**Hand-over after the visit to the attachment dealers**

The dealers want a rotating two-jaw hydraulic grapple for excavators of 3 to 8 t. Their customers set wall stones one day and sort demolition waste the next. We would build 150 a year.

**Work**
- Lifts 900 kg, and closes with at least 17 kN at the blades.
- Opens to at least 1.1 m and shuts within 2 s.
- Turns endlessly, with at least 700 N m and 25 rpm.
- Operators pry with one jaw alone at full pressure, and shove stones home sideways with the jaws shut.
- A burst hose must not drop the stone.

**Size**
- At most 550 mm across the jaws, to work between wall and bank.
- At most 1 m high, standing open. Small carriers have little headroom.
- At most 300 kg.

**Carrier**
- The adapter's face is 364 mm square, with ten M12 bolts: two rows of five, 60 mm pitch, rows 328 mm apart. It leaves 30 mm free above that face, out to 150 mm from the middle.
- Grip oil: 300 bar, 40 L/min, G3/8. Turning oil: 150 bar, 12 L/min, M16 x 1.5.
- There is no electric supply.

**Site**
- Mud, rain and stone dust. Owners grease it themselves and change worn blades with hand tools.

**Money and shop**
- Dealers expect to sell at about 9,000 euros, so it should cost us about 4,500 to build.
- We are a plate-welding and machining shop. We can pay for welding jigs, but not for casting patterns or dies. Our one boring mill is the bottleneck.

---

**What the stone asks for**

A 900 kg stone weighs 8.8 kN, or 4.4 kN a side. Held by friction alone at 17 kN, it needs a coefficient of 4.4 / 17 = 0.26, which rough stone gives. On mud a plain edge can slip, so half-round notches, 20 mm wide and 40 mm apart, leave each blade 13 teeth. They put the same force on about half the edge. The harder cases are the other two: one jaw that meets the stone alone and takes the effort of both, and the sideways shove. An 8 t carrier whose tracks grip at 0.7 can push with 8 x 9.81 x 0.7 = 55 kN.

**One cylinder, two jaws**

I could give each jaw its own cylinder. On the same cranks each would need the same bore as a single one, because a cylinder that floats between the jaws pushes both with its full force. Two would also double the seals, hoses and holding valves. The cost aim settles it: one cylinder, level, between the tops of the jaws.

The pivots are 452 mm apart and the blade tips 604 mm from them. With the jaws open, the cylinder acts 88 mm above both pivots. With them shut, its levers fall to 68 mm on the right and 81 mm on the left. An 80 mm bore at 300 bar pushes 151 kN, so even the poorer lever gives 151 x 68.3 / 604 = 17.1 kN. With the jaws tied together it comes to about 19 kN. The stroke is 200 mm, and 6 mm more is left for worn blades.

A floating cylinder doesn't centre the jaws. Gear segments would, but they'd sit in grit and need cutting. Two link rods cross from below the left pivot to above the right one. I choose the right eye's radius, 82 mm, so that both jaws swing the same 63 degrees. On the way they differ by up to 2.3 degrees, which I accept.

**When one jaw does all the work**

With the right jaw alone on a stone, nearly shut, the left jaw's effort crosses through the rods: 151 x 81 / 58 = 210 kN, or 105 kN each. The right pivot then takes 151 from the cylinder, 210 from the rods and some 40 from the blade, nearly in line: about 390 kN.

- Pivot bushes: 195 kN on 50 mm bore and about 30 mm of length is 130 MPa. I use case-hardened, ground steel on quenched and tempered pins, with grease.
- Main pins: the load sits 32 mm from the boss's middle, so 195 x 32 = 6.2 kN m, and 510 MPa in a 50 mm pin. 42CrMo4 with 750 MPa yield carries it.
- Bosses: a 10 mm bevel weld round a 68 mm spigot gives 195,000 / (π x 68 x 10) = 91 MPa.
- Frame faces: the strip under the service window is 81 x 12 mm. If it took everything, it would see 200 MPa, and its 5 mm offset adds about 70. That leaves S355 little to spare, so the faces need a load test.
- Blade teeth: if a single tooth takes all 40 kN across its face, it bends to about 860 MPa. The wear steel yields at about 1,200.

A stone at the blade's end adds 40 x 240 / 198 = 48 kN to one side, and the holding valve gives only at 350 bar. That side then takes (195 + 48) x 350 / 300 = 284 kN: 740 MPa in the main pin, with nothing to spare, and about 390 in the face's strip, past the yield of S355. Both must be made stronger.

The cylinder pins decide the jaw's layout. The arms stand 87 mm from the middle, outside the link rods. If they alone held a 40 mm pin, it would bend to about 860 MPa and yield. So I add a 12 mm lug inside each arm, close to the cylinder's eye, which brings the pin to about 350 MPa. The lug and arm also make a fork round the link rod.

The price is room. The lugs are 98 mm apart and the barrel is 95 mm across, so 1.5 mm is left each side. The cap's weld must be dressed flush, and the pivot tube needs a flat for the barrel as the jaws shut.

**Turning without end**

A hanging rotator adds height and dislikes side load. A worm drive can't be driven back, so a knock on the jaw would go into its teeth. I take a bought slewing ring with internal teeth, and an orbital motor with a crossover relief valve that lets go at 170 bar.

The ring is rated for 48 kN m of tilting. The shut blades lie 793 mm below it, so the 55 kN shove makes 44 kN m. The same shove also loads the ring radially. By ISO 76 the two make 680 x 44 / 48 + 2.3 x 55 = 750 kN on a ring rated for 680, so it falls short.

The motor gives 210 N m at 150 bar. Through 15 and 61 teeth that is 854 N m, about 810 after losses. At 12 L/min and 100 cm³ a turn it runs at 120 rpm, so the grapple turns at 29.5 rpm, or 27.5 with leakage. The pinion carries 210 / 0.03 = 7 kN on a 30 mm face of module 4. It is case-hardened, and a ball bearing beside the teeth supports it.

The motor stands 92 mm off centre, which leaves the middle for the oil swivel. As the motor rides on the head, only the two grip lines have to cross. The bolt heads on the motor's end cover rise 20 mm above the flange, inside the adapter's free space.

**Oil that must not let go**

A counterbalance valve sits in a block welded to the barrel, and a steel pipe runs from it to the cap side. No hose lies between the valve and the trapped oil. It opens at 350 bar when the jaws are prised apart. The barrel then sees 35 x 80 / (2 x 6.5) = 215 MPa at the flats under its port blocks.

The two lower hoses cross over the barrel in level loops of about 83 mm inside radius; the hose allows 50. At 40 L/min the 8 mm passages run at 13 m/s. That is fast and will warm the oil, but it costs no force once the jaws have stopped.

**Plate, and few hours on the boring mill**

At 150 a year, with no patterns, the big parts are laser-cut plate welded in jigs. Head and frame are S355. Jaw plates, shells, blades and the guard under the frame are 450 HB wear steel, preheated where welded. The shells are rolled and have slots that let soil fall through.

Pin seats are bored after welding, with arms and lugs in one holding, because welding would pull finished bores out of line. Shim packs take up what the welded frame leaves at the pivots. Pins, bushes and most cylinder parts are turned; pins, bushes and piston rod are then ground. Ring, motor, valves, hoses and seals are bought.

**Putting it together**

The swivel case goes into the frame, the head comes down on it, and the ring's inner screws go in from below. The swivel's spindle and the motor follow through the flange's opening. The jaws are joined on the bench with rods and cylinder, then raised into the frame for shims and main pins. The lower hoses are connected through the service windows, and then guard and covers close it. Each blade comes off with five M12 bolts. Every pin has a grease nipple.

**Check against the brief**

- 900 kg: to be load-tested. The grip only just holds if friction on the stone reaches 0.26, and a lifting clamp's factor of two takes 0.52. Mud can bring it lower and drop the stone. The blades are toothed against that, but how much the teeth gain isn't known, so they are to be tried with twice the load on wet, muddy stone. If it slips, the cylinder's bore or its cranks must grow.
- 17 kN: to be tested. It is about 19 kN shut before pin friction, which could take most of the margin.
- Opening 1.1 m: met, 1,248 mm.
- Shutting in 2 s: 200 / 130 = 1.5 s; to be tested with the losses in the passages.
- 700 N m and 25 rpm, endless: met with the present ring, 810 N m and 27.5 rpm. The larger one must keep the 61 teeth, as more than 67 would bring it below 25 rpm and carry the motor out of the adapter's free space. Both figures are then to be worked out again with its friction.
- One jaw alone: missed with the stone at the blade's end, until main pins and frame faces are thicker. The other pins, bushes, boss welds and blade teeth hold by calculation; frame faces and jaw welds to be tested.
- Sideways shove: missed. Tilting alone uses 44 of the ring's 48 kN m, and the 55 kN across it comes on top. A larger ring must carry both with a margin for shocks, and will add weight. Link rods, pins and jaws have yet to be worked out for this shove. Ring, head, frame and jaws are then to be tested.
- Burst hose: to be tested on the first unit. The valve sits on the cylinder, with no hose behind it.
- 550 mm wide and 1 m high: met so far, 500 and 871 mm. The larger ring and the brake may add 129 mm of height at most.
- 300 kg: not proved. My sum of the pieces is about 273 kg, without the larger ring and the brake. That is over the 250 kg I aim for and leaves 27 kg for both and for what head and frame gain, so they must be chosen by weight and the first one weighed.
- Adapter face and oil ports: met as given, 364 mm square, ten M12 holes at 60 mm pitch, rows 328 mm apart, G3/8 and M16 x 1.5. No electrics: met.
- Mud and dust: V-rings, wiper and grease are there; to be tested.
- Blade change: met, with hand tools. Greasing: missed at the link pins, as their nipples face inward beside the cylinder and are hard to reach. Each of these pins needs a thin pipe to a nipple at the jaw's outer edge; its way past the cylinder has to be worked out.
- 4,500 euros: not costed. One cylinder, plate in place of castings, and a catalogue motor serve it. The cost, and the boring mill's hours at 150 a year, must be worked out before release.

Two more weak spots stay. The turn has no brake, only trapped oil, so it may creep on a slope. A stone that swings round can crush a helper, so the motor needs a spring-set brake that the turning oil releases and that slips before a knock on the jaw harms the teeth. Only 10 mm is left above it, so its room has to be worked out. And the barrel's 1.5 mm beside the lugs depends on careful welding.

The model that follows doesn't have the larger ring, the stronger main pins and faces, the brake or the grease pipes yet. It can't be released until these are put right, the open sums are done and the tests above are passed.

design.py (build123d, millimetres) builds the pieces and their assembly, and ends with product, the parts list, where each made piece names the folder of its shop programs. Its other words: bodies: what moves as one, the first standing still; joins: how the copies of a body hold; joints: a tree, each at 0 in the pose drawn; stops: copies that meet at the end of a range; loops: pins that close a linkage; couples: gears, screws, belts and cables; cables: drawn only; order: each copy with the way it comes from, and how far; show: about six seconds of the product at work; stands: false if it is held, hung or bolted down; mounted: what a wall, door or bench holds; part_of: the larger machine; carries: the load of its use; yearly: how many are made in a year; spec: the ratings, loads, sizes and flows of such a product; drives: what moves each axis; tools: tool points with their payload. Part 1 of 3:

FILE: design.py
"""Rotating rock and sorting grapple, standing fully open on its blades."""
from math import acos, asin, atan2, cos, degrees, dist, hypot, radians, sin, tan

from build123d import *


def polar(r, angle, centre=(0, 0)):
    return centre[0] + r * cos(radians(angle)), centre[1] + r * sin(radians(angle))


def mirrored(points):
    """The right half of an outline or pattern, followed by its left half."""
    return [*points, *[(-p[0], *p[1:]) for p in reversed(points)]]


# Outlines are corners (x, y) and circles (x, y, r) that a taut line runs round, anticlockwise; r < 0 is a hollow.
# Turned pieces are steps (diameter, end) from z = 0, and grooves (root diameter, from, to).
EDGE = 0.8  # lead-in chamfer of seats, spigots and bores
WELD_PLAY = 0.4  # of a cut hole or notch round what is welded into it
PIVOT_BEVEL = 10  # at 45 degrees, for the welds of the bosses in the frame's faces and of the pivot tubes in the arms
G38 = 16.66  # ISO 228 G3/8
PITCH = {5: 0.8, 8: 1.25, 10: 1.5, 12: 1.75, 20: 2.5, G38: 1.337}
CLEAR = {8: 9, 10: 11, 12: 13.5, 16: 17, 20: 21}
FINE_PITCH, NIPPLE_M, NIPPLE_PITCH, NIPPLE_TAP, GREASE_D, GREASE_OVER = 1.5, 10, 1, 8, 4, 3
PORT_CORE, PORT_TAP, PORT_DEPTH, STUD_L, OIL_D = 15.25, 12, 14.5, 10, 8
LOCK_WASHER = (8.7, 13.5, 2.5)

# ---- Slewing ring and its drive
HEAD_TURN = 4
RING_Z, RING_H, RACE_H, RING_D, RING_SEAM = 660, 55, 46, 385, (383, 39.5, 41)
INNER_D, INNER_H, OUTER_BORE = 306, 51, 309  # where the races meet
BALL_D, BALLS, BALL_Z = 20, 44, 37  # 8.5 of steel at least lies between the track and each bolt hole
BALL_TRACK, OUTER_BALL_Z = (INNER_D + OUTER_BORE) / 4, BALL_Z + RACE_H - RING_H
SEAT_DEPTH, SEAT_PLAY, SCREW_SINK, INNER_TAP = 2, 0.1, 9, 19
OUTER_BOLTS = [polar(179, 30 * k) for k in range(12)]
INNER_BOLTS = [polar(142, 22.5 * k) for k in range(16) if k % 8 not in (3, 5)]  # the frame's faces take four of the places
FILLER_ANGLE = -76
RING_NIPPLES, GEAR_NIPPLE = (75, 105), polar(120, 115)  # for the balls and for the teeth
MODULE, PINION_TEETH, RING_TEETH, SHIFT, BACKLASH = 4, 15, 61, 0.4, 0.2
MOTOR_X = MODULE * (RING_TEETH - PINION_TEETH) / 2
MOTOR_D, MOTOR_H, MOTOR_FOOT, MOTOR_FACE, MOTOR_BLOCK = 91, 129, 13, 40, (53, 94)
MOTOR_PILOT, PILOT_H, MOTOR_BOLTS = 82.55, 6.35, [(0, 53.2), (0, -53.2)]  # SAE J744 size A two-bolt face
MOTOR_PAD_T, MOTOR_PAD, MOTOR_PAD_BORE = 7, (47, 21), 82.6  # the pad is as deep as the pilot needs, and is welded round its ears
SHAFT_D, SHAFT_L, KEY = 25, 54.5, (8, 7, 32)  # DIN 6885 key
KEY_FLOOR, KEYWAY_TOP = 8.5, 15.8
BEARING_BORE, BEARING_D, BEARING_H = 50, 80, 10  # 16010 bearing, flush with the deck
PINION_FACE, PINION_H = 30, SHAFT_L - MOTOR_PAD_T
PINION = [(MODULE * (PINION_TEETH + 2 + 2 * SHIFT), PINION_FACE), (53, PINION_H - BEARING_H), (BEARING_BORE + 0.02, PINION_H)]
END_WASHER_D, END_WASHER_T = 32, 3

# ---- Head
BASE_T, BASE_Z = 15, RING_Z + RING_H - SEAT_DEPTH
DECK_Z = BASE_Z + BASE_T
PINION_HOLE, BEARING_SEAT = 75, (BEARING_D, BEARING_H)
WALL_T, WALL_H, WALL_X, WALL_Y = 10, 111, 121, 138
WINDOW, WINDOW_Z = (157, 72, 25), 56
WINDOW_HOLES, DRAIN_AT, DRAIN_D = mirrored([(88, WINDOW_Z)]), (-23, 13), 6
BOLT_ARCH, ARCHED_BOLT = 13, OUTER_BOLTS[1]  # arches keep walls and welds off four of the ring's threads
END_X, END_ANGLE, END_BEND = 168, 26, 25
END_SLANT = (END_X - WALL_T - WALL_X) / sin(radians(END_ANGLE))
END_HALF = WALL_Y - WALL_T - END_SLANT * cos(radians(END_ANGLE))
PORT_X, PORT_T, PORT_W, CORNER_ANGLE = -148, 12, 194, 22
CORNER_W = (-PORT_X - WALL_X - WALL_T * cos(radians(CORNER_ANGLE))) / sin(radians(CORNER_ANGLE))
GRIP_PORTS, GRIP_PORT_D, TURN_PORTS = mirrored([(24, 44)]), 30, mirrored([(55, 77)])
VALVE, VALVE_Z, VALVE_SCREWS = (55, 104, 38), 43, [(0, 32), (0, 54)]
RELIEF, RELIEF_Z, RELIEF_CARTRIDGES, RELIEF_SCREWS = (32, 96, 34), 76, mirrored([(32, 0)]), mirrored([(12, 0)])
FLANGE_W, FLANGE_T, FLANGE_CLIP, OPENING, OPENING_X = 364, 12, 45, (290, 224, 55), 11
ADAPTER_PITCH, ADAPTER_COUNT, ADAPTER_Y, SLIT_W = 60, 5, 164, 5  # ten M12 bolts of the carrier's adapter
ADAPTER_HOLES = [((k - ADAPTER_COUNT // 2) * ADAPTER_PITCH, y) for y in (-ADAPTER_Y, ADAPTER_Y) for k in range(ADAPTER_COUNT)]

# ---- Two-way swivel
SWIVEL_Z, SWIVEL_BORE, SWIVEL_NECK, SWIVEL_FLANGE = 608, 50, 56, 10
SPINDLE_H = DECK_Z + SWIVEL_FLANGE - SWIVEL_Z
SPINDLE = [(SWIVEL_BORE - 0.08, BASE_Z - 1 - SWIVEL_Z), (SWIVEL_NECK - 0.1, DECK_Z - SWIVEL_Z), (88, SPINDLE_H)]
CHANNELS = [(-1, 34), (1, 16)]  # side and height: the front one opens the jaws, the rear one shuts them
OIL_GROOVES = [(42, z - OIL_D / 2, z + OIL_D / 2) for _, z in CHANNELS]
SWIVEL_SEALS = [(42.5, z - 1.6, z + 1.6) for z in (7, 25, 43)]
SPINDLE_PORT, GALLERY_Y, GALLERY_D = 14.5, 12.5, 10
SPINDLE_SCREWS = [polar(36.5, 45 + 90 * k) for k in range(4)]
CASE_D, CASE_H, CASE_FLAT, V_RING_H = 100, 103.5, 47, 9
CASE = [(CASE_D, BASE_Z - V_RING_H - SWIVEL_Z), (86, CASE_H)]
PORT_DIP, PORT_WALL = 18, 20  # the upper port leans down, so that a spanner clears the frame's top
DRIVER_D, DRIVER_T, DRIVER_PLAY, DRIVER_SCREWS = 216, 4, 1, mirrored([(66, -22), (66, 22)])
FLAT_H = RING_Z + DRIVER_T - SWIVEL_Z

# ---- Frame
PIVOT_X, PIVOT_Z, PIN_D = 226, 455, 50
TOP_L, FRAME_W, TOP_T, TOP_OPENING = 354, 304, 15, (108, 198, 35)
TOP_Z, TOP_RIM = RING_Z + SEAT_DEPTH - TOP_T, 5  # the plate swells under the ring, so that a rim runs all round the seat
FACE_Y, FACE_T, NOSE_R = 120, 12, 50
RIB_X, RIB_T, RIB_W = 169, 10, FRAME_W / 2 - FACE_Y - FACE_T
SILL_Z, SILL_T, SILL_X, ARCH_X, ARCH_ANGLE, ARCH_BEND = 398, 8, 192, 85, 8, 40
ARCH_H = ARCH_X * tan(radians(ARCH_ANGLE))
ARCH_FOOT = (ARCH_X + ARCH_BEND * tan(radians(ARCH_ANGLE / 2)), ARCH_BEND)  # bend centres, from the sill's top
ARCH_CROWN = (0, ARCH_H - (ARCH_BEND + SILL_T) / cos(radians(ARCH_ANGLE)))
ARCH_SLOPE = (ARCH_FOOT[0] - (2 * ARCH_BEND + SILL_T) * sin(radians(ARCH_ANGLE))) / cos(radians(ARCH_ANGLE))  # the straight between them
FACE_H, FACE_PIVOT = TOP_Z - SILL_Z, (PIVOT_X, PIVOT_Z - SILL_Z)
FACE = [(*ARCH_CROWN, -ARCH_BEND - SILL_T), *mirrored([(*ARCH_FOOT, ARCH_BEND), (SILL_X, 0), (*FACE_PIVOT, NOSE_R), (RIB_X, FACE_H)])]
SLOPE = degrees(atan2(PIVOT_X - RIB_X, TOP_Z - PIVOT_Z) + asin(NOSE_R / dist(FACE_PIVOT, (RIB_X, FACE_H))))
STRIP_W, STRIP_T, STRIP_L = 30, 8, 180
BOSS_Y, BOSS_L, BOSS_SPIGOT = 118, 26, 68
BOSS = [(BOSS_SPIGOT, FACE_Y + FACE_T - BOSS_Y), (72, BOSS_L)]
COVER_Z, COVER_T, COVER_R, COVER_SCREWS = 541, 4, 12, mirrored([(136, -59), (88, 58)])
SERVICE_WINDOW = mirrored([(98, -30, 20), (62, 28, 20)])
DATA_PLATE, RIVET_HOLE, RIVETS = (92, 67, 1), 3.1, mirrored([(41, -28.5), (41, 28.5)])
TAB_W, TAB_Y = 28, 96  # the guard hangs on the sills' tabs, and a stone presses it against the sills themselves
GUARD_T, GUARD_W, GUARD_LEFT, GUARD_RIGHT = 8, 264, 88, 150
GUARD_SCREW, GUARD_SCREW_Y, GUARD_SINK = 40, 107, 18

# ---- Jaw: x outward and y up from its pivot
JAW_W, SIDE_T, SHELL_T, ARM_T, ARM_Y, MIDDLE_T = 500, 10, 8, 20, 87, 12
SHELL_W = JAW_W - 2 * SIDE_T
SHELL_AT, SHELL_R, LEAN, ROLL_END = (172, -119), 195, 2.5, 65
CREST_FLAT, CREST_R, LIP_SLOPE, NOTCH_END = 9, 72, 23, 9
CREST_AT = polar(CREST_FLAT, ROLL_END + 90, polar(SHELL_R - CREST_R, ROLL_END, SHELL_AT))
TUBE_AT, TUBE_D, TUBE_WALL = (99, 24), 70, 6


def leg(out, down):
    """A place on the straight leg of the shell, from the centre of its curve."""
    return polar(down, LEAN - 90, polar(out, LEAN, SHELL_AT))


def lip(out, along):
    """A place on the lip of the shell, from the centre of its crest toward the torque tube."""
    return polar(along, LIP_SLOPE + 180, polar(out, LIP_SLOPE + 90, CREST_AT))


LIP_L = (Vector(CREST_AT) - Vector(TUBE_AT)).dot(Vector(polar(1, LIP_SLOPE))) - TUBE_D / 2
BLADE_W, BLADE_T, BLADE_LAND, BLADE_BEVEL, BLADE_HEEL = 130, 20, 4, 20, (10, 16)
TIP_OUT = SHELL_R + BLADE_T - BLADE_LAND
TIP_DOWN = (PIVOT_Z + leg(TIP_OUT, 0)[1]) / cos(radians(LEAN))
TIP, LEG_L = leg(TIP_OUT, TIP_DOWN), TIP_DOWN - BLADE_BEVEL
BLADE = [(0, BLADE_T - BLADE_LAND), (BLADE_BEVEL, 0), (BLADE_W, 0), (BLADE_W, BLADE_HEEL[0]), (BLADE_W - BLADE_HEEL[1], BLADE_T), (0, BLADE_T)]
BOLT_UP, BOLT_SINK, BLADE_BOLTS = 62, 27, [105 * k for k in range(-2, 3)]
TOOTH_GAP, BLADE_NOTCHES = 20, [40 * k + 20 for k in range(-6, 6)]  # the same on both sides of the middle, so that tooth meets tooth
SWING = degrees(atan2(TIP[0], -TIP[1]) + asin(PIVOT_X / hypot(*TIP)))  # from open until the blades meet
SLOT_W, SLOT_PITCH = 24, 65
UPPER_SLOTS, UPPER_SPAN = [SLOT_PITCH * k for k in (-2, 0, 2)], (63, 18)  # end centres, degrees on the curve
LOWER_SPAN = (20, 180)  # down the leg, in line with the upper slots
MIDDLE_SLOTS, MIDDLE_SPAN = [SLOT_PITCH * k for k in (-3, -1, 1, 3)], (46, 110)  # from the curve to the leg
SIDE = [(100, 29, 52), (124, -160, -138), (383, -364, 60), leg(SHELL_R, LEG_L), leg(SHELL_R, TIP_DOWN - BLADE_W - 1),
        leg(SHELL_R + 12, TIP_DOWN - BLADE_W - 5), (*leg(0, -10), SHELL_R + 12)]


def shut(place):
    """Where a place on a jaw lies once the blades meet."""
    return Vector(place).rotate(Axis.Z, -SWING)


RIGHT_CRANK, LEFT_CRANK, CRANK_R = (-30, 88), (-48, 88), 32  # cylinder pins
LEFT_EYE, LEFT_EYE_R = (0, -84), 26
# The right link pin lies at the radius that gives both jaws the same swing; on the way they differ by 2.3 degrees at most.
RIGHT_EYE_WAY, RIGHT_EYE_R = Vector(polar(1, 144)), 30
OPEN_SPAN, SHUT_SPAN = (Vector(2 * PIVOT_X + eye.X, -eye.Y) for eye in (Vector(LEFT_EYE), shut(LEFT_EYE)))
LINK_CRANK = (OPEN_SPAN.length ** 2 - SHUT_SPAN.length ** 2) / 2 / (shut(RIGHT_EYE_WAY).dot(SHUT_SPAN) - RIGHT_EYE_WAY.dot(OPEN_SPAN))
RIGHT_EYE = (LINK_CRANK * RIGHT_EYE_WAY.X, LINK_CRANK * RIGHT_EYE_WAY.Y)
RIB_END, RIB_HOLLOW = 15, (195, -195, -182)  # the arms run on under the shell as ribs
UNDER_SHELL = [polar(SHELL_R - SHELL_T - 14, RIB_END, SHELL_AT), polar(SHELL_R - SHELL_T, RIB_END, SHELL_AT),
               (*SHELL_AT, SHELL_R - SHELL_T), (*CREST_AT, CREST_R - SHELL_T), lip(CREST_R - SHELL_T, NOTCH_END)]
ARM_TOP, ARM_HUB = [(*lip(CREST_R + 12, NOTCH_END + 10), 10), (140, 310, -232), (-52, 123, 34)], (0, 0, 50)
LEFT_ARM = [(*LEFT_EYE, LEFT_EYE_R), RIB_HOLLOW, *UNDER_SHELL, *ARM_TOP, (*LEFT_CRANK, 34)]
RIGHT_ARM = [(*RIGHT_EYE, RIGHT_EYE_R), ARM_HUB, RIB_HOLLOW, *UNDER_SHELL, *ARM_TOP]
# A lug inside each arm makes a fork round the link rod and carries the cylinder pin close to its eye; its foot on the torque tube clocks it.
LUG_T, LUG_Y, LUG_FOOT = 12, 49, [polar(TUBE_D / 2, 245, TUBE_AT), (*TUBE_AT, -TUBE_D / 2), polar(TUBE_D / 2, 150, TUBE_AT)]
LEFT_LUG = [(*LEFT_EYE, LEFT_EYE_R), *LUG_FOOT, (*LEFT_CRANK, CRANK_R)]
RIGHT_LUG = [(*RIGHT_EYE, RIGHT_EYE_R), ARM_HUB, *LUG_FOOT, (*RIGHT_CRANK, CRANK_R)]
HUB_D, ARM_SEAT, LUG_SEAT, HUB_BORE, HUB_L = 80, 72, 76, 52, 225
HUB = [(ARM_SEAT, HUB_L / 2 - ARM_Y), (LUG_SEAT, HUB_L / 2 - LUG_Y), (HUB_D, HUB_L / 2 + LUG_Y), (LUG_SEAT, HUB_L / 2 + ARM_Y), (ARM_SEAT, HUB_L)]
HUB_FLAT, HUB_FLAT_L, HUB_FLAT_R, HUB_FLAT_ANGLE = 30, 64, 4, 157  # a flat on the least loaded side lets the barrel pass as the jaws shut
RIB_BELLY = [(92, -3, 55), (200, -120, -100)]  # deepest where the jaw bends most
MIDDLE_RIB = [polar(HUB_D / 2, 80), (0, 0, -HUB_D / 2), polar(HUB_D / 2, -50), polar(HUB_D / 2 + 10, -50), *RIB_BELLY, *UNDER_SHELL,
              (*lip(CREST_R + 4, NOTCH_END + 8), 8), (25, 83, 10)]

# ---- Hardened steel bushes (bore, outside, length, flange, flange thickness) and pins
EYE_PIN_D, LINK_PIN_D, END_FLOAT, EYE_L = 40, 35, 0.5, 76
LINK_Y = LUG_Y + LUG_T + END_FLOAT
LINK_T, LINK_W, LINK_EYE_R = ARM_Y - END_FLOAT - LINK_Y, 34, 31
PIVOT_BUSH, EYE_BUSH, LINK_BUSH = (PIN_D, 58, 30, 68, 3), (EYE_PIN_D, 48, 34, 54, LUG_Y - END_FLOAT - EYE_L / 2), (LINK_PIN_D, 43, LINK_T, 0, 0)
BUSH_GROOVE, BUSH_PRESS, PIN_PLAY = (2, 0.8), 0.06, 0.15  # pressing a bush in takes 0.05 of the pin's play
SHIM = (PIN_D, 62, BOSS_Y - HUB_L / 2 - PIVOT_BUSH[4] - END_FLOAT)  # a pack of 0 to 4, picked to suit the welded frame
PIN_THREAD, PIN_TAIL, PIN_GRIP, PIN_HEX = 20, 40.5, 2 * (BOSS_Y + BOSS_L) + END_FLOAT, 27  # the nut clamps its washer on the pin's shoulder
PIN_HEAD, PIN_WASHER_D, PIN_WASHER_T = PIN_TAIL + PIN_GRIP, 56, 6
MAIN_PIN = [(PIN_THREAD, PIN_TAIL), (PIN_D - PIN_PLAY, PIN_HEAD), (PIN_WASHER_D, PIN_HEAD + 5), (30, PIN_HEAD + 13)]
PIN_RELIEF, MAIN_GREASE = (16.5, PIN_TAIL - 6, PIN_TAIL), 90
DOWEL_D, DOWEL_L, DOWEL_OUT, DOWEL_HOLE, BOSS_KEYWAY = 8, 16, 3, 14, (28.3, 8.2)  # keep the main pin from turning, on the unloaded side of the boss
# Cylinder and link pins slip in from outside, and a keeper plate in a slot holds each.
KEEPER, KEEPER_BITE, KEEPER_PLAY, KEEPER_SCREWS = (26, 50, 5), 5, 0.2, [(16, -14), (16, 14)]
PIN_OUT, PIN_LEAD, EYE_PIN_IN = 9, 1.5, 104
EYE_PIN = (EYE_PIN_D, EYE_PIN_IN + ARM_Y + ARM_T + PIN_OUT, EYE_PIN_IN)  # seat, length, and depth of the grease outlet
EYE_OUTLET_TURN = 45  # from the keeper's slot, which keeps the outlet off the side that a grip stretches
LINK_PIN = (LINK_PIN_D, ARM_Y + ARM_T + PIN_OUT - LUG_Y, LINK_Y + LINK_T / 2 - LUG_Y)
RIGHT_SEATS, LEFT_SEATS = ([(crank, EYE_PIN_D, angle), (eye, LINK_PIN_D, degrees(atan2(-eye[1], -eye[0])))]  # place, bore, and way to the keeper
                           for crank, angle, eye in ((RIGHT_CRANK, 130, RIGHT_EYE), (LEFT_CRANK, 100, LEFT_EYE)))
LINK_FROM, LINK_TO = (-PIVOT_X - LEFT_EYE[0], PIVOT_Z + LEFT_EYE[1]), (PIVOT_X + RIGHT_EYE[0], PIVOT_Z + RIGHT_EYE[1])
LINK_L = dist(LINK_FROM, LINK_TO)

# ---- Cylinder 80/45: lengths run from the pin of its cap
BORE, BARREL_D, ROD_D = 80, 95, 45
CYLINDER_L = 2 * PIVOT_X + LEFT_CRANK[0] + RIGHT_CRANK[0]
STROKE = hypot(2 * PIVOT_X + shut(LEFT_CRANK).X + shut(RIGHT_CRANK).X, shut(LEFT_CRANK).Y - shut(RIGHT_CRANK).Y) - CYLINDER_L
EYE_D, EYE_FLAT, ROD_NOSE, ROD_BEVEL = 80, 31, (16, 1.5), 9  # the rod's nose centres it on the eye, and its bevel takes the weld
CAP_BACK, CAP_TAPER, CAP_FLAT = 36, (64, 22), 28.5  # the cap is its own eye
BARREL_FROM, PISTON_FROM, GLAND_FROM, BARREL_L = 35, 41, 283, 287  # the piston has 6 of travel left when new blades meet
WELD_ROOT, ROOT_GAP, WELD_ANGLE, CAP_SPIGOT, CAP_STOP = 83, 1.5, 30, 4.5, 50  # a V through all but the last 1.5 of the barrel's wall, backed by a step of the cap
WELD_BEVEL = (BARREL_D - WELD_ROOT) / 2 * tan(radians(WELD_ANGLE))
GLAND_M, ROD_M, CYLINDER_PITCH = 84, 30, 2
BARREL_RELIEF = (GLAND_M + 0.4, BARREL_L - 23, BARREL_L - 19)
BARREL_INSIDE = [(BORE, BARREL_RELIEF[1]), (GLAND_M, BARREL_L)]
GLAND = [(72, 4), (BORE - 0.08, 19), (GLAND_M, BARREL_FROM + BARREL_L - GLAND_FROM), (BARREL_D, 47)]
GLAND_RING, GLAND_RELIEF, ROD_SEAL, WIPER = (75, 8, 13.5), (81, 35, GLAND[2][1]), (55, 25, 33), (53, 40, 45)
GLAND_INSIDE = [(ROD_D, WIPER[1] + 2), (50.5, GLAND[-1][1])]  # ISO 6195 open housing: the wiper's lip stands out of it
CORD, BACK_UP_T = 3, 1.3  # O-rings, and the back-up rings beside them
SPANNER_HOLES, SPANNER_HOLE = [polar(37, 90 * k) for k in range(4)], (6, 6)
PISTON, PISTON_INSIDE = [(72, 10), (BORE - 0.6, 36)], [(ROD_M, 21), (32, 36)]
PISTON_SEAL, GUIDE_RINGS = (69, 20, 26), [(77, 12, 18), (77, 28, 34)]
ROD_FROM = PISTON_FROM + 1
ROD = [(ROD_M, 21), (PISTON_INSIDE[1][0] - 0.05, 35), (ROD_D - 0.08, CYLINDER_L - EYE_FLAT - ROD_FROM)]
ROD_RELIEF, ROD_RING = (27, 17, ROD[0][1]), (27, 25, 32)
SET_M, SET_L, SET_WELL = 5, 10, (5.5, 11.5)  # a set screw under the first guide ring locks the piston
PAD_R, PIPE_UP, PIPE_D, PIPE_WALL, PIPE_SOCKET = 46.5, 17, 12, 2, (12.2, 6)  # the blocks stand on flats of the barrel
PORT_ANGLE = 28  # of both ports above level: the lock valve's in front, the rod side's behind
CAP_PORT, CAP_PORT_FROM, CAP_HOLE = (30, 20, 28), 45, 52
LOCK_BLOCK, LOCK_FROM, LOCK_INLET, ROD_PORT = (40, 30, 62), 240, 29, (40, 30, 30)
ROD_PORT_FROM = GLAND_FROM - ROD_PORT[2] / 2
CARTRIDGE_M, CARTRIDGE_TAP, CAVITY, PILOT_D, FEED_D = 20, 13, [(18.5, 22), (15, 46)], 4, 7
PIPE_FROM = CAP_PORT_FROM + CAP_PORT[2] - PIPE_SOCKET[1]
PIPE_L = LOCK_FROM + PIPE_SOCKET[1] - PIPE_FROM

# ---- Hoses and their fittings
NUT_FROM, NUT_H, ELBOW_R, NECK_L, FERRULE_L = 9, 15, 16, 4, 26
LONG_NUT_FROM, ELBOW_UP, ELBOW_NOSE = 24, 27, 15  # the long adapters' hexagons stand clear of the port plate
GRIP_HOSE, TURN_HOSE = 15, 13  # DN8 and DN6: extra-flexible two-wire hose for 350 bar, whose least inside bend radius is 50
HEAD_HOSE = [((-58, -88, 23), -52, -11), ((-22, -114, 12), -19, -15), ((20, -118, 11), 8, 13), ((60, -93, 29), 58, 23),
             ((67, -51, 44), 102, 13)]  # place over the deck, heading and rise
LOOP_X, LOOP_SAG = (-50, -75), 8  # centres of the lower hoses' level loops, which cross over the barrel at 83 inside radius
GRIP_BAR, SHOCK_BAR = 300, 350

UP, DOWN = (Align.CENTER, Align.CENTER, Align.MIN), (Align.CENTER, Align.CENTER, Align.MAX)
ON_EDGE, ON_PAD = (Align.CENTER, Align.MIN), (Align.MIN, Align.CENTER, Align.MIN)
X, Y, Z = Vector(1, 0, 0), Vector(0, 1, 0), Vector(0, 0, 1)
FLIP = Rot(180, 0, 0)


# ---- Sketches and features that several pieces use
def at(origin, z_dir, x_dir=None):
    return Location(Plane(origin=origin, x_dir=x_dir, z_dir=z_dir))


def contour(corners):
    circles = [(*c, 0)[:3] for c in corners]
    ways = [degrees(atan2(b[1] - a[1], b[0] - a[0]) + asin(round((a[2] - b[2]) / dist(a[:2], b[:2]), 12)))
            for a, b in zip(circles, circles[1:] + circles[:1])]
    with BuildSketch() as sketch:
        with BuildLine():
            for k, (a, b) in enumerate(zip(circles, circles[1:] + circles[:1])):
                start, end = polar(a[2], ways[k] - 90, a), polar(b[2], ways[k] - 90, b)
                if a[2]:
                    turn = (ways[k] - ways[k - 1]) % 360 - (360 if a[2] < 0 else 0)
                    ThreePointArc(polar(a[2], ways[k - 1] - 90, a), polar(a[2], ways[k] - 90 - turn / 2, a), start)
                if dist(start, end) > 0.001:
                    Line(start, end)
        make_face()
    return sketch.sketch


def flank(steps, inside=False, edge=EDGE):
    """The (radius, z) line of a stepped shaft or bore, with its outer corners chamfered."""
    side, line, start = -1 if inside else 1, [], 0
    for k, (d, end) in enumerate(steps):
        drops = [side * (d - steps[n][0]) / 2 if 0 <= n < len(steps) else 2 * edge for n in (k - 1, k + 1)]
        first, last = (min(edge, max(drop / 2, 0)) for drop in drops)
        line += [(d / 2 - side * first, start), (d / 2, start + first), (d / 2, end - last), (d / 2 - side * last, end)]
        start = end
    return list(dict.fromkeys(line))


def section(points):
    with BuildSketch(Plane.XZ) as sketch:
        Polygon(*points, align=None)
    return sketch.sketch


def turned(outside, inside=None, edge=EDGE):
    bore = flank(inside, True, edge) if inside else [(0, 0), (0, outside[-1][1])]
    return section(flank(outside, edge=edge) + bore[::-1])


def band(d0, d1, z0, z1):
    return section([(d0 / 2, z0), (d1 / 2, z0), (d1 / 2, z1), (d0 / 2, z1)])


def hexagon(across, z=0):
    with BuildSketch(Plane.XY.offset(z)) as sketch:
        RegularPolygon(across / 2, 6, major_radius=False)
    return sketch.sketch


def involute(teeth, root, tip, thinner, turn=0):
    """A 20 degree spur gear with one tooth at the angle turn."""
    pitch, pressure = MODULE * teeth / 2, radians(20)
    base = pitch * cos(pressure)
    unroll = lambda r: tan(acos(base / r)) - acos(base / r) if r > base else 0
    half = lambda r: 90 / teeth + degrees((SHIFT * MODULE * tan(pressure) - thinner / 2) / pitch + unroll(pitch) - unroll(r))
    foot = max(base, root)
    radii = [foot + (tip - foot) * share for share in (0, 0.15, 0.4, 0.7, 1)]
    with BuildLine() as tooth:
        for side in (-1, 1):
            points = [polar(r, side * half(r)) for r in radii]
            ThreePointArc(*points[:3])
            ThreePointArc(*points[2:])
            if root < foot:
                Line(polar(root, side * half(root)), points[0])
        ThreePointArc(polar(tip, -half(tip)), (tip, 0), polar(tip, half(tip)))
        ThreePointArc(polar(root, half(root)), polar(root, 180 / teeth), polar(root, 360 / teeth - half(root)))
    with BuildSketch() as sketch:
        make_face([edge.rotate(Axis.Z, turn + 360 * k / teeth) for k in range(teeth) for edge in tooth.edges()])
    return sketch.sketch


def recess(*steps):
    """A flat-bottomed hole in steps (diameter, depth), down from each current location."""
    for d, depth in steps:
        Cylinder(d / 2, depth, align=DOWN, mode=Mode.SUBTRACT)


def bevelled_hole(d):
    """A hole with a weld bevel for a spigot of diameter d, down from each current location."""
    r = (d + WELD_PLAY) / 2
    CounterSinkHole(r, r + PIVOT_BEVEL, counter_sink_angle=90)


def drilling(*steps):
    """The same as recess, with each step ending in a twist drill's point."""
    for d, depth in steps:
        recess((d, depth))
        with Locations((0, 0, -depth)):
            Cone(0, d / 2, d / 2 / tan(radians(59)), align=DOWN, mode=Mode.SUBTRACT)


def oil_port(depth=PORT_DEPTH):
    recess((G38, PORT_TAP))
    drilling((PORT_CORE, PORT_DEPTH), (OIL_D, depth))


def grease_way(end, way, depth, d, turn=0):
    """A nipple's thread in a pin's end, the drilling behind it and its outlet."""
    with Locations(at((0, 0, end), Z * way)):
        recess((NIPPLE_M, NIPPLE_TAP))
        drilling((NIPPLE_M - NIPPLE_PITCH, depth + GREASE_OVER))
    with Locations(Rot(0, 0, turn) * at((d / 2, 0, end - way * depth), X)):
        recess((GREASE_D, d / 2))


# ---- Head
def make_head_base():
    with BuildPart() as base:
        Cylinder(RING_D / 2, BASE_T, align=UP)
        revolve(band(OUTER_BORE - SEAT_PLAY, RING_D, 0, SEAT_DEPTH), Axis.Z, mode=Mode.SUBTRACT)
        with Locations((MOTOR_X, 0, BASE_T)):
            recess(BEARING_SEAT, (PINION_HOLE, BASE_T))
        Hole(SWIVEL_NECK / 2)
        under, deck = base.faces().sort_by(Axis.Z)[0], base.faces().sort_by(Axis.Z)[-1]
        chamfer([*under.outer_wire().edges(), *[w.edge() for w in deck.inner_wires()]], EDGE / 2)
        with Locations(*OUTER_BOLTS, *[(MOTOR_X + x, y) for x, y in MOTOR_BOLTS]):
            Hole(12 / 2)
        with Locations(*SPINDLE_SCREWS):
            Hole(8 / 2)
        with Locations(GEAR_NIPPLE):
            Hole(NIPPLE_M / 2)
    return base.part


def two_bolt_flange(r, ear):
    return contour([corner for bolt in MOTOR_BOLTS for corner in ((0, 0, r), (*bolt, ear))])


def make_motor_pad():
    with BuildPart() as pad:
        extrude(two_bolt_flange(*MOTOR_PAD), MOTOR_PAD_T)
        Hole(MOTOR_PAD_BORE / 2)
        chamfer(pad.faces().sort_by(Axis.Z)[-1].inner_wires()[0].edge(), EDGE / 2)
        with Locations(*MOTOR_BOLTS):
            Hole(CLEAR[12] / 2)
    return pad.part


def make_window_wall():
    with BuildPart() as wall:
        with BuildSketch():
            Rectangle(2 * WALL_X, WALL_H, align=ON_EDGE)
            with Locations((0, WINDOW_Z)):
                RectangleRounded(*WINDOW, mode=Mode.SUBTRACT)
        extrude(amount=WALL_T)
        with Locations(*WINDOW_HOLES):
            Hole(8 / 2)
        with Locations(DRAIN_AT):
            Hole(DRAIN_D / 2)
    return wall.part


def make_end_wall():
    bend = (END_HALF - END_BEND * tan(radians(END_ANGLE / 2)), END_X - WALL_T - END_BEND)
    corner = (WALL_Y - WALL_T, WALL_X)
    with BuildPart() as wall:
        extrude(contour(mirrored([(*bend, -END_BEND), corner, polar(WALL_T, 90 - END_ANGLE, corner), (*bend, END_BEND + WALL_T)])), WALL_H)
        with Locations(*[at((side * ARCHED_BOLT[1], ARCHED_BOLT[0], 0), polar(1, 90 - side * END_ANGLE)) for side in (1, -1)]):
            Hole(BOLT_ARCH, 2 * WALL_T)
    return wall.part


def make_corner_wall():
    with BuildPart() as wall:
        Box(CORNER_W, WALL_H, WALL_T, align=ON_PAD)
    return wall.part


def make_port_plate():
    with BuildPart() as plate:
        with BuildSketch():
            Rectangle(PORT_W, WALL_H, align=ON_EDGE)
            with Locations(*mirrored([(ARCHED_BOLT[1], 0)])):
                Circle(BOLT_ARCH, mode=Mode.SUBTRACT)
        extrude(amount=PORT_T)
        for places, d in ((GRIP_PORTS, GRIP_PORT_D), (TURN_PORTS, CLEAR[16]), (VALVE_SCREWS, CLEAR[8])):
            with Locations(*places):
                Hole(d / 2)
    return plate.part


def make_top_flange(drilled=True):
    with BuildPart() as flange:
        with BuildSketch() as plan:
            Rectangle(FLANGE_W, FLANGE_W)
            chamfer(plan.vertices(), FLANGE_CLIP)
            fillet(plan.vertices(), 10)
            with Locations((OPENING_X, 0)):
                RectangleRounded(*OPENING, mode=Mode.SUBTRACT)
        extrude(amount=FLANGE_T)
        if drilled:
            with Locations(*ADAPTER_HOLES):
                Hole(CLEAR[12] / 2)
            with Locations(*[(x, y / ADAPTER_Y * FLANGE_W / 2) for x, y in ADAPTER_HOLES]):
                Box(SLIT_W, FLANGE_W - 2 * ADAPTER_Y, FLANGE_T, align=UP, mode=Mode.SUBTRACT)
    return flange.part


def make_pinion():
    tip = PINION[0][0] / 2
    with BuildPart() as pinion:
        extrude(involute(PINION_TEETH, tip - 2.25 * MODULE, tip + 0.2, BACKLASH), PINION_H)
        revolve(turned(PINION, [(SHAFT_D, PINION_H)]), Axis.Z, mode=Mode.INTERSECT)
        Box(KEYWAY_TOP, KEY[0], PINION_H, align=ON_PAD, mode=Mode.SUBTRACT)
    return pinion.part


def make_washer(bore, d, thick):
    with BuildPart() as washer:
        Cylinder(d / 2, thick, align=UP)
        Hole(bore / 2)
    return washer.part


def make_pinion_washer():
    return make_washer(CLEAR[8], END_WASHER_D, END_WASHER_T)


def make_swivel_spindle():
    with BuildPart() as spindle:
        revolve(turned(SPINDLE), Axis.Z)
        for groove in OIL_GROOVES + SWIVEL_SEALS:
            revolve(band(SWIVEL_BORE, *groove), Axis.Z, mode=Mode.SUBTRACT)
        for side, z in CHANNELS:
            with Locations((0, side * SPINDLE_PORT, SPINDLE_H)):
                oil_port()
            with Locations((0, side * GALLERY_Y, SPINDLE_H)):
                drilling((GALLERY_D, SPINDLE_H - z + GALLERY_D / 2))
            with Locations(at((0, side * SWIVEL_BORE / 2, z), Y * side)):
                recess((OIL_D - 0.5, SWIVEL_BORE / 2 - GALLERY_Y))
        with Locations(*SPINDLE_SCREWS):
            Hole(CLEAR[8] / 2)
    return spindle.part


ON_CASE = [Pos(0, -SWIVEL_BORE / 2, CHANNELS[0][1]) * Rot(PORT_DIP, 0, 0) * at((0, -PORT_WALL, 0), -Y, -X), at((0, CASE_FLAT, CHANNELS[1][1]), Y, -X)]


def make_swivel_case():
    with BuildPart() as case:
        revolve(turned(CASE, [(SWIVEL_BORE, CASE_H)]), Axis.Z)
        with Locations((0, CASE_D / 2), (0, -CASE_D / 2)):
            Box(CASE_D, CASE_D - 2 * CASE_FLAT, FLAT_H, align=UP, mode=Mode.SUBTRACT)
        split(bisect_by=Plane(ON_CASE[0]), keep=Keep.BOTTOM)
        with Locations(*ON_CASE):
            oil_port(CASE_D / 3)
    return case.part


def make_swivel_plate():
    """Turns the case with the frame by its flats, lets it float, and shuts the gear's grease bath."""
    with BuildPart() as plate:
        Cylinder(DRIVER_D / 2, DRIVER_T, align=UP)
        with BuildSketch():
            Circle(CASE_D / 2 + DRIVER_PLAY)
            Rectangle(DRIVER_D, 2 * (CASE_FLAT + DRIVER_PLAY), mode=Mode.INTERSECT)
        extrude(amount=DRIVER_T, mode=Mode.SUBTRACT)
        with Locations(*DRIVER_SCREWS):
            Hole(CLEAR[8] / 2)
    return plate.part


# ---- Frame
def make_frame_top():
    with BuildPart() as top:
        with BuildSketch():
            RectangleRounded(TOP_L, FRAME_W, 2)
            Circle(INNER_D / 2 + TOP_RIM)
            RectangleRounded(*TOP_OPENING, mode=Mode.SUBTRACT)
        extrude(amount=TOP_T)
        with Locations((0, 0, TOP_T)):
            recess((INNER_D + SEAT_PLAY, SEAT_DEPTH))
        with Locations(*INNER_BOLTS):
            Hole(CLEAR[12] / 2)
        with Locations(*DRIVER_SCREWS):
            Hole(8 / 2)
    return top.part


def make_frame_face():
    with BuildPart() as face:
        extrude(contour(FACE), FACE_T)
        extrude(contour([(x, y + COVER_Z - SILL_Z, r) for x, y, r in SERVICE_WINDOW]), FACE_T, mode=Mode.SUBTRACT)
        with Locations(*mirrored([FACE_PIVOT])), Locations(FLIP):
            bevelled_hole(BOSS_SPIGOT)
        with Locations((0, COVER_Z - SILL_Z)), Locations(*COVER_SCREWS):
            Hole(10 / 2)
    return face.part


def make_upright_rib():
    with BuildPart() as rib:
        Box(RIB_T, RIB_W, FACE_H, align=UP)
    return rib.part


def make_edge_strip():
    with BuildPart() as strip:
        with Locations((0, 0, STRIP_L)):
            Box(STRIP_T, STRIP_W, STRIP_L + STRIP_T, align=DOWN)
        split(bisect_by=Plane(Rot(0, -SLOPE, 0)))
    return strip.part


def guard_screws(y, below=0):
    """Where the guard's screws meet the underside of a sill's arch, heads down."""
    return [Pos(0, y, ARCH_CROWN[1]) * Rot(0, side * ARCH_ANGLE, 0) * Pos(side * GUARD_SCREW, 0, ARCH_BEND - below) * FLIP for side in (1, -1)]


def make_sill():
    half = [(*ARCH_FOOT, ARCH_BEND + SILL_T), (SILL_X, -SILL_T), (SILL_X, 0), (*ARCH_FOOT, -ARCH_BEND)]
    edge = [(*ARCH_CROWN, -ARCH_BEND), *half, (*ARCH_CROWN, ARCH_BEND + SILL_T), *mirrored(half)[len(half):]]
    with BuildPart() as sill:
        extrude(Plane.XZ.offset(-FACE_Y) * contour(edge), FRAME_W / 2 - FACE_Y, dir=Y)
        with Locations(*guard_screws((TAB_Y + FACE_Y) / 2)):
            Box(TAB_W, FACE_Y - TAB_Y, SILL_T, align=DOWN)
        with Locations(*guard_screws(GUARD_SCREW_Y)):
            Hole(8 / 2)
    return sill.part


ON_GUARD = [place for y in (-GUARD_SCREW_Y, GUARD_SCREW_Y) for place in guard_screws(y, GUARD_T)]


def make_guard_plate():
    left_end = lambda r: polar(-GUARD_LEFT, ARCH_ANGLE, polar(r, 90 + ARCH_ANGLE, ARCH_CROWN))
    inner, foot = ARCH_BEND - GUARD_T, ARCH_BEND + SILL_T
    edge = [(*ARCH_CROWN, -inner), (*ARCH_FOOT, foot + GUARD_T), (GUARD_RIGHT, -SILL_T - GUARD_T), (GUARD_RIGHT, -SILL_T), (*ARCH_FOOT, -foot),
            (*ARCH_CROWN, ARCH_BEND), left_end(ARCH_BEND), left_end(inner)]
    with BuildPart() as guard:
        extrude(Plane.XZ.offset(GUARD_W / 2) * contour(edge), GUARD_W, dir=Y)
        with Locations(*ON_GUARD):
            CounterSinkHole(CLEAR[8] / 2, GUARD_SINK / 2, counter_sink_angle=90)
    return guard.part


def make_pivot_boss():
    with BuildPart() as boss:
        revolve(turned(BOSS, [(PIN_D, BOSS_L)]), Axis.Z)
        Box(*BOSS_KEYWAY, BOSS_L, align=ON_PAD, mode=Mode.SUBTRACT)
    return boss.part


def make_rear_cover():
    with BuildPart() as cover:
        extrude(contour([(*screw, COVER_R) for screw in COVER_SCREWS]), COVER_T)
        with Locations(*COVER_SCREWS):
            Hole(CLEAR[10] / 2)
    return cover.part


def make_front_cover():
    with BuildPart() as cover:
        add(make_rear_cover())
        with Locations(*RIVETS):
            Hole(RIVET_HOLE / 2)
    return cover.part


def make_data_plate():
    with BuildPart() as plate:
        with BuildSketch():
            RectangleRounded(*DATA_PLATE[:2], 2)
        extrude(amount=DATA_PLATE[2])
        with Locations(*RIVETS):
            Hole(RIVET_HOLE / 2)
    return plate.part


# ---- Jaws
def make_side_plate():
    with BuildPart() as plate:
        extrude(contour(SIDE), SIDE_T)
    return plate.part


def on_curve(angle, z=0):
    return at((*polar(SHELL_R, angle, SHELL_AT), z), polar(1, angle), Z)


def on_leg(down, z=0, out=SHELL_R):
    return at((*leg(out, down), z), polar(1, LEAN), Z)


def make_shell():
    inner, crest, reach = SHELL_R - SHELL_T, CREST_R - SHELL_T, 2 * SHELL_T
    edge = [leg(inner, LEG_L), leg(SHELL_R, LEG_L), (*SHELL_AT, SHELL_R), (*CREST_AT, CREST_R),
            lip(CREST_R, LIP_L), lip(crest, LIP_L), (*CREST_AT, -crest), (*SHELL_AT, -inner)]
    ray = lambda angle: polar(2 * SHELL_R, angle, SHELL_AT)
    rows = [(UPPER_SLOTS, [SHELL_AT, ray(UPPER_SPAN[1]), ray(UPPER_SPAN[0])], [on_curve(a) for a in UPPER_SPAN]),
            (MIDDLE_SLOTS, [SHELL_AT, leg(0, MIDDLE_SPAN[1]), leg(2 * SHELL_R, MIDDLE_SPAN[1]), ray(MIDDLE_SPAN[0])], [on_curve(MIDDLE_SPAN[0]), on_leg(MIDDLE_SPAN[1])]),
            (UPPER_SLOTS, [*[leg(0, s) for s in LOWER_SPAN], *[leg(2 * SHELL_R, s) for s in LOWER_SPAN[::-1]]], [on_leg(s) for s in LOWER_SPAN])]
    with BuildPart() as shell:
        extrude(Pos(0, 0, -SHELL_W / 2) * contour(edge), SHELL_W)
        for places, span, ends in rows:
            for z in places:
                extrude(Pos(0, 0, z - SLOT_W / 2) * contour(span), SLOT_W, mode=Mode.SUBTRACT)
                with Locations(*[Pos(0, 0, z) * end for end in ends]):
                    Hole(SLOT_W / 2, reach)
        for z, thick in ((0, MIDDLE_T), (ARM_Y + ARM_T / 2, ARM_T), (-ARM_Y - ARM_T / 2, ARM_T)):
            with Locations(at((*lip(CREST_R, NOTCH_END - WELD_PLAY), z), polar(1, LIP_SLOPE), Z)):
                Box(thick + WELD_PLAY, 2 * reach, LIP_L, align=DOWN, mode=Mode.SUBTRACT)
        with Locations(*[on_leg(TIP_DOWN - BOLT_UP, z) for z in BLADE_BOLTS]):
            Hole(CLEAR[12] / 2, reach)
    return shell.part


def on_seat(place, d, angle):
    return Pos(*place) * Rot(0, 0, angle)


def keeper_screws(seats):
    return [on_seat(*seat) * Pos(seat[1] / 2 - KEEPER_BITE + x, y, ARM_T) for seat in seats for x, y in KEEPER_SCREWS]


def make_arm(outline, seats, outer_face):
    with BuildPart() as arm:
        extrude(contour(outline), ARM_T)
        with Locations(outer_face):
            bevelled_hole(ARM_SEAT)
        for place, d, *_ in ((TUBE_AT, TUBE_D + WELD_PLAY), *seats):
            with Locations(place):
                Hole(d / 2)
        with Locations(*keeper_screws(seats)):
            Hole(8 / 2)
    return arm.part


def make_left_arm():
    return make_arm(LEFT_ARM, LEFT_SEATS, Pos(0, 0, ARM_T))


def make_right_arm():
    return make_arm(RIGHT_ARM, RIGHT_SEATS, Pos(0, 0, ARM_T))


def make_mirrored_left_arm():
    return make_arm(LEFT_ARM, LEFT_SEATS, FLIP)


def make_mirrored_right_arm():
    return make_arm(RIGHT_ARM, RIGHT_SEATS, FLIP)


def make_lug(outline, seats):
    with BuildPart() as lug:
        extrude(contour(outline), LUG_T)
        for place, d, *_ in (((0, 0), LUG_SEAT + WELD_PLAY), *seats):
            with Locations(place):
                Hole(d / 2)
    return lug.part


def make_left_link_lug():
    return make_lug(LEFT_LUG, LEFT_SEATS)


def make_right_link_lug():
    return make_lug(RIGHT_LUG, RIGHT_SEATS)


def make_middle_rib():
    with BuildPart() as rib:
        extrude(contour(MIDDLE_RIB), MIDDLE_T)
        with Locations(TUBE_AT):
            Hole((TUBE_D + WELD_PLAY) / 2)
    return rib.part


def make_torque_tube():
    with BuildPart() as tube:
        Cylinder(TUBE_D / 2, SHELL_W)
        Hole(TUBE_D / 2 - TUBE_WALL)
    return tube.part


HUB_INSIDE = [(PIVOT_BUSH[1], PIVOT_BUSH[2] + 2), (HUB_BORE, HUB_L - PIVOT_BUSH[2] - 2), (PIVOT_BUSH[1], HUB_L)]


def make_pivot_tube():
    with BuildPart() as tube:
        revolve(turned(HUB, HUB_INSIDE), Axis.Z)
        with BuildSketch(Plane.XZ), Locations((HUB_FLAT + HUB_D / 2, HUB_L / 2)):
            RectangleRounded(HUB_D, HUB_FLAT_L, HUB_FLAT_R)
        extrude(amount=HUB_D / 2, both=True, mode=Mode.SUBTRACT)
    return tube.part


def make_blade():
    with BuildPart() as blade:
        extrude(section(BLADE), JAW_W / 2, both=True)
        with Locations(*[(BOLT_UP, y, BLADE_T) for y in BLADE_BOLTS]):
            CounterSinkHole(CLEAR[12] / 2, BOLT_SINK / 2, counter_sink_angle=90)
        with Locations(*[(0, y) for y in BLADE_NOTCHES]):
            Hole(TOOTH_GAP / 2)
    return blade.part


def bush_steps(bore, outside, length, flange, thick):
    seat = (outside + BUSH_PRESS, thick + length)
    return [(flange, thick), seat] if flange else [seat], [(bore, thick + length)]


def grease_groove(bore, outside, length, flange, thick):
    middle, (width, depth) = (thick + length) / 2, BUSH_GROOVE
    return bore + 2 * depth, middle - width / 2, middle + width / 2


def make_bush(sizes):
    with BuildPart() as bush:
        revolve(turned(*bush_steps(*sizes), EDGE / 2), Axis.Z)
        revolve(band(sizes[0], *grease_groove(*sizes)), Axis.Z, mode=Mode.SUBTRACT)
    return bush.part


def make_pivot_bush():
    return make_bush(PIVOT_BUSH)


def make_eye_bush():
    return make_bush(EYE_BUSH)


def make_link_bush():
    return make_bush(LINK_BUSH)


ON_MAIN_PIN = at((0, -PIN_D / 2, PIN_HEAD - 7), -Y)


def make_main_pin():
    (_, collar), (d, end) = MAIN_PIN[-2:]
    with BuildPart() as pin:
        revolve(turned(MAIN_PIN), Axis.Z)
        revolve(band(PIN_THREAD, *PIN_RELIEF), Axis.Z, mode=Mode.SUBTRACT)
        with BuildSketch(Plane.XY.offset(collar)):
            Circle(d)
            RegularPolygon(PIN_HEX / 2, 6, major_radius=False, mode=Mode.SUBTRACT)
        extrude(amount=end - collar, mode=Mode.SUBTRACT)
        grease_way(end, 1, MAIN_GREASE, PIN_D)
        with Locations(ON_MAIN_PIN):
            drilling((DOWEL_D, DOWEL_HOLE))
    return pin.part


def make_pin_washer():
    return make_washer(CLEAR[PIN_THREAD], PIN_WASHER_D, PIN_WASHER_T)


def keeper_slot(length):
    return length - PIN_OUT - KEEPER_PLAY, length - PIN_OUT + KEEPER[2] + KEEPER_PLAY


def make_kept_pin(d, length, grease, turn=0):
    start, end = keeper_slot(length)
    with BuildPart() as pin:
        revolve(turned([(d - PIN_PLAY, length)], edge=PIN_LEAD), Axis.Z)
        with Locations((d / 2 - KEEPER_BITE, 0, start)):
            Box(d, d, end - start, align=ON_PAD, mode=Mode.SUBTRACT)
        grease_way(0, -1, grease, d, turn)
    return pin.part


def make_cylinder_pin():
    return make_kept_pin(*EYE_PIN, EYE_OUTLET_TURN)


def make_link_pin():
    return make_kept_pin(*LINK_PIN)


def make_keeper_plate():
    with BuildPart() as keeper:
        with BuildSketch(), Locations((KEEPER[0] / 2, 0)):
            RectangleRounded(*KEEPER[:2], 4)
        extrude(amount=KEEPER[2])
        with Locations(*KEEPER_SCREWS):
            Hole(CLEAR[8] / 2)
    return keeper.part


def make_link_rod():
    with BuildPart() as rod:
        with BuildSketch() as plan:
            Rectangle(LINK_L, LINK_W, align=(Align.MIN, Align.CENTER))
            with Locations((0, 0), (LINK_L, 0)):
                Circle(LINK_EYE_R)
            fillet([v for v in plan.vertices() if abs(v.Y) > 1], LINK_EYE_R)
        extrude(amount=LINK_T)
        with Locations((0, 0), (LINK_L, 0)):
            Hole(LINK_BUSH[1] / 2)
    return rod.part


# ---- Cylinder
ROD_SIDE = 2 * PORT_ANGLE - 180
BARREL_PADS = [(0, CAP_PORT_FROM, CAP_PORT[2], CAP_HOLE, OIL_D), (0, LOCK_FROM, LOCK_BLOCK[2], GLAND_FROM, PILOT_D),
               (ROD_SIDE, ROD_PORT_FROM, ROD_PORT[2], GLAND_FROM, OIL_D)]  # angle, start and length of the flat; place and size of its hole
BARREL_LINE = [(WELD_ROOT / 2, 0), (BARREL_D / 2, WELD_BEVEL), *flank([(BARREL_D, BARREL_L)])[2:]]
CAP_END, CAP_L = CAP_BACK + BARREL_FROM, CAP_BACK + PISTON_FROM
CAP_LINE = [(CAP_TAPER[0] / 2, 0), (BARREL_D / 2, CAP_TAPER[1]), (BARREL_D / 2, CAP_END - ROOT_GAP - WELD_BEVEL), (WELD_ROOT / 2, CAP_END - ROOT_GAP),
            (WELD_ROOT / 2, CAP_END), (BORE / 2 - 0.1, CAP_END), *flank([(BORE - 0.2, CAP_END + CAP_SPIGOT), (CAP_STOP, CAP_L)])[2:]]
ROD_END = ROD[-1][1]
ROD_LINE = [*flank(ROD)[:-2], (ROD[-1][0] / 2, ROD_END - ROD_BEVEL), (ROD[-1][0] / 2 - ROD_BEVEL, ROD_END),
            (ROD_NOSE[0] / 2 - 0.05, ROD_END), *flank([(ROD_NOSE[0] - 0.1, ROD_END + ROD_NOSE[1] - 0.1)], edge=EDGE / 2)[2:]]


def solid_section(line):
    return section([(0, 0), *line, (0, line[-1][1])])


def make_barrel():
    with BuildPart() as barrel:
        revolve(section(BARREL_LINE + flank(BARREL_INSIDE, True)[::-1]), Axis.Z)
        revolve(band(BORE, *BARREL_RELIEF), Axis.Z, mode=Mode.SUBTRACT)
        for angle, start, length, hole, d in BARREL_PADS:
            with Locations(Rot(0, 0, angle) * Pos(PAD_R, 0, start - BARREL_FROM - WELD_PLAY / 2)):
                Box(BORE, BORE, length + WELD_PLAY, align=ON_PAD, mode=Mode.SUBTRACT)
            with Locations(Rot(0, 0, angle) * at((PAD_R, 0, hole - BARREL_FROM), X)):
                recess((d, PAD_R))
    return barrel.part

def make_cylinder_cap():
    with BuildPart() as cap:
        revolve(solid_section(CAP_LINE), Axis.Z)
        with Locations((BARREL_D / 2, 0), (-BARREL_D / 2, 0)):
            Box(BARREL_D - EYE_L, BARREL_D, CAP_BACK + CAP_FLAT, align=UP, mode=Mode.SUBTRACT)
        with Locations(at((0, 0, CAP_BACK), X)):
            Hole(EYE_BUSH[1] / 2)
        chamfer([wire.edge() for flat in cap.faces().filter_by(Plane.YZ) for wire in flat.inner_wires()], EDGE)
    return cap.part


def make_cylinder_eye():
    with BuildPart() as eye:
        revolve(turned([(EYE_D, EYE_L)], [(EYE_BUSH[1], EYE_L)]), Axis.Z)
        with Locations((EYE_FLAT, 0)):
            Box(EYE_D, EYE_D, EYE_L, align=ON_PAD, mode=Mode.SUBTRACT)
        with Locations(at((EYE_FLAT, 0, EYE_L / 2), X)):
            recess(ROD_NOSE)
    return eye.part


def make_piston_rod():
    with BuildPart() as rod:
        revolve(solid_section(ROD_LINE), Axis.Z)
        for groove in (ROD_RELIEF, ROD_RING):
            revolve(band(ROD_D, *groove), Axis.Z, mode=Mode.SUBTRACT)
    return rod.part


ON_PISTON = at((GUIDE_RINGS[0][0] / 2, 0, sum(GUIDE_RINGS[0][1:]) / 2), X)


def make_piston():
    with BuildPart() as piston:
        revolve(turned(PISTON, PISTON_INSIDE), Axis.Z)
        for groove in (PISTON_SEAL, *GUIDE_RINGS):
            revolve(band(BORE, *groove), Axis.Z, mode=Mode.SUBTRACT)
        with Locations(ON_PISTON):
            drilling(SET_WELL, (SET_M, ROD_M))
    return piston.part


def make_gland():
    length = GLAND[-1][1]
    with BuildPart() as gland:
        revolve(turned(GLAND, GLAND_INSIDE), Axis.Z)
        for d, groove in ((GLAND_M, GLAND_RING), (GLAND_M, GLAND_RELIEF), (ROD_D, ROD_SEAL), (ROD_D, WIPER)):
            revolve(band(d, *groove), Axis.Z, mode=Mode.SUBTRACT)
        with Locations((0, 0, length)), Locations(*SPANNER_HOLES):
            drilling(SPANNER_HOLE)
    return gland.part


ON_CAVITY, ON_INLET = Pos(PIPE_UP, 0, LOCK_BLOCK[2]), at((LOCK_BLOCK[0], 0, LOCK_INLET), X, -Z)
ON_PILOT, ON_ROD_PORT = at((0, 0, GLAND_FROM - LOCK_FROM), -X), at((ROD_PORT[0], 0, ROD_PORT[2] / 2), X, -Z)


def make_lock_block():
    """Oil passes the cartridge into the feed pipe. It comes back when the rod side's pressure reaches the pilot hole, or when it is overloaded."""
    with BuildPart() as block:
        Box(*LOCK_BLOCK, align=ON_PAD)
        with Locations(ON_CAVITY):
            recess((CARTRIDGE_M, CARTRIDGE_TAP))
            drilling(*CAVITY)
        with Locations(ON_INLET):
            oil_port(LOCK_BLOCK[0] - PIPE_UP)
        with Locations(ON_PILOT):
            recess((PILOT_D, PIPE_UP))
        with Locations(Pos(PIPE_UP, 0) * FLIP):
            drilling(PIPE_SOCKET, (FEED_D, LOCK_INLET))
    return block.part


def make_rod_port():
    with BuildPart() as block:
        Box(*ROD_PORT, align=ON_PAD)
        with Locations(ON_ROD_PORT):
            oil_port(ROD_PORT[0])
    return block.part


def make_cap_port():
    with BuildPart() as block:
        Box(*CAP_PORT, align=ON_PAD)
        with Locations(at((0, 0, CAP_HOLE - CAP_PORT_FROM), -X)):
            drilling((OIL_D, PIPE_UP + OIL_D / 2))
        with Locations((PIPE_UP, 0, CAP_PORT[2])):
            drilling(PIPE_SOCKET, (FEED_D, CAP_PORT_FROM + CAP_PORT[2] - CAP_HOLE))
    return block.part


def make_feed_pipe():
    with BuildPart() as pipe:
        Cylinder(PIPE_D / 2, PIPE_L, align=UP)
        Hole(PIPE_D / 2 - PIPE_WALL)
    return pipe.part


# ---- Bought units
def on_race(angle):
    return at((*polar(RING_D / 2, angle), OUTER_BALL_Z), polar(1, angle))


def raceway(z):
    with Locations((0, 0, z)):
        Torus(BALL_TRACK, BALL_D / 2 + 0.02, mode=Mode.SUBTRACT)


def make_ball_cage():
    with BuildPart() as cage:
        revolve(band(INNER_D + 0.5, OUTER_BORE - 0.5, -0.65 * BALL_D, 0.65 * BALL_D), Axis.Z)
        with PolarLocations(BALL_TRACK, BALLS, 180 / BALLS):
            Sphere(BALL_D / 2, rotation=(0, 90, 0))
    return cage.part


def make_outer_race():
    with BuildPart() as race:
        revolve(turned([(RING_D, RACE_H)], [(OUTER_BORE, RACE_H)]), Axis.Z)
        revolve(band(RING_D, *RING_SEAM), Axis.Z, mode=Mode.SUBTRACT)
        raceway(OUTER_BALL_Z)
        with Locations(*[Pos(*bolt) * FLIP for bolt in OUTER_BOLTS]):
            CounterBoreHole(CLEAR[12] / 2, 10, SCREW_SINK)
        with Locations(on_race(FILLER_ANGLE)):
            recess((22, 1.2), (5, 8))  # the plug that the balls went in by
        with Locations(*[on_race(a) for a in RING_NIPPLES]):
            recess((18, 1), (NIPPLE_M, 1 + NIPPLE_TAP), (GREASE_D, 34))
    return race.part


def make_inner_race():
    pitch = MODULE * (RING_TEETH / 2 + SHIFT)
    with BuildPart() as race:
        revolve(turned([(INNER_D, INNER_H)]), Axis.Z)
        raceway(BALL_Z)
        with Locations(*[Pos(*bolt) * FLIP for bolt in INNER_BOLTS]):
            recess((12, INNER_TAP))
        extrude(involute(RING_TEETH, pitch - 0.9 * MODULE, pitch + 1.25 * MODULE, -BACKLASH, HEAD_TURN), INNER_H, mode=Mode.SUBTRACT)
    return race.part


ON_MOTOR = at((-MOTOR_FACE, 0, RELIEF_Z), -X, Y)


def make_motor():
    r, (foot, top) = MOTOR_D / 2, MOTOR_BLOCK
    with BuildPart() as motor:
        extrude(two_bolt_flange(45, 14), MOTOR_FOOT)
        with Locations(*MOTOR_BOLTS):
            Hole(CLEAR[12] / 2)
        revolve(section([(0, -PILOT_H), (MOTOR_PILOT / 2, -PILOT_H), (MOTOR_PILOT / 2, 0), (36, 0), (36, top), (r + 1, top), (r + 1, top + 4),
                         (r, top + 5), (r, MOTOR_H - 2), (r - 2, MOTOR_H), (0, MOTOR_H)]), Axis.Z)
        with BuildSketch(Plane.XY.offset(foot)):
            RectangleRounded(2 * MOTOR_FACE, 76, 10)
        extrude(amount=top - foot)
        with BuildSketch(Plane.XY.offset(MOTOR_H)):  # end cover bolts and drain plug
            RegularPolygon(10, 6)
            with PolarLocations(35, 7):
                RegularPolygon(7.5, 6)
        extrude(amount=7)
        with Locations(Pos(0, 0, -PILOT_H) * FLIP):
            recess((30.1, 40))
        with Locations(ON_MOTOR), Locations(*RELIEF_SCREWS):
            recess((8, 16))
    return motor.part


def key_outline():
    with BuildSketch(Plane((KEY_FLOOR, 0, (SHAFT_L - PILOT_H) / 2), Z, X)) as sketch:
        SlotOverall(KEY[2], KEY[0])
    return sketch.sketch
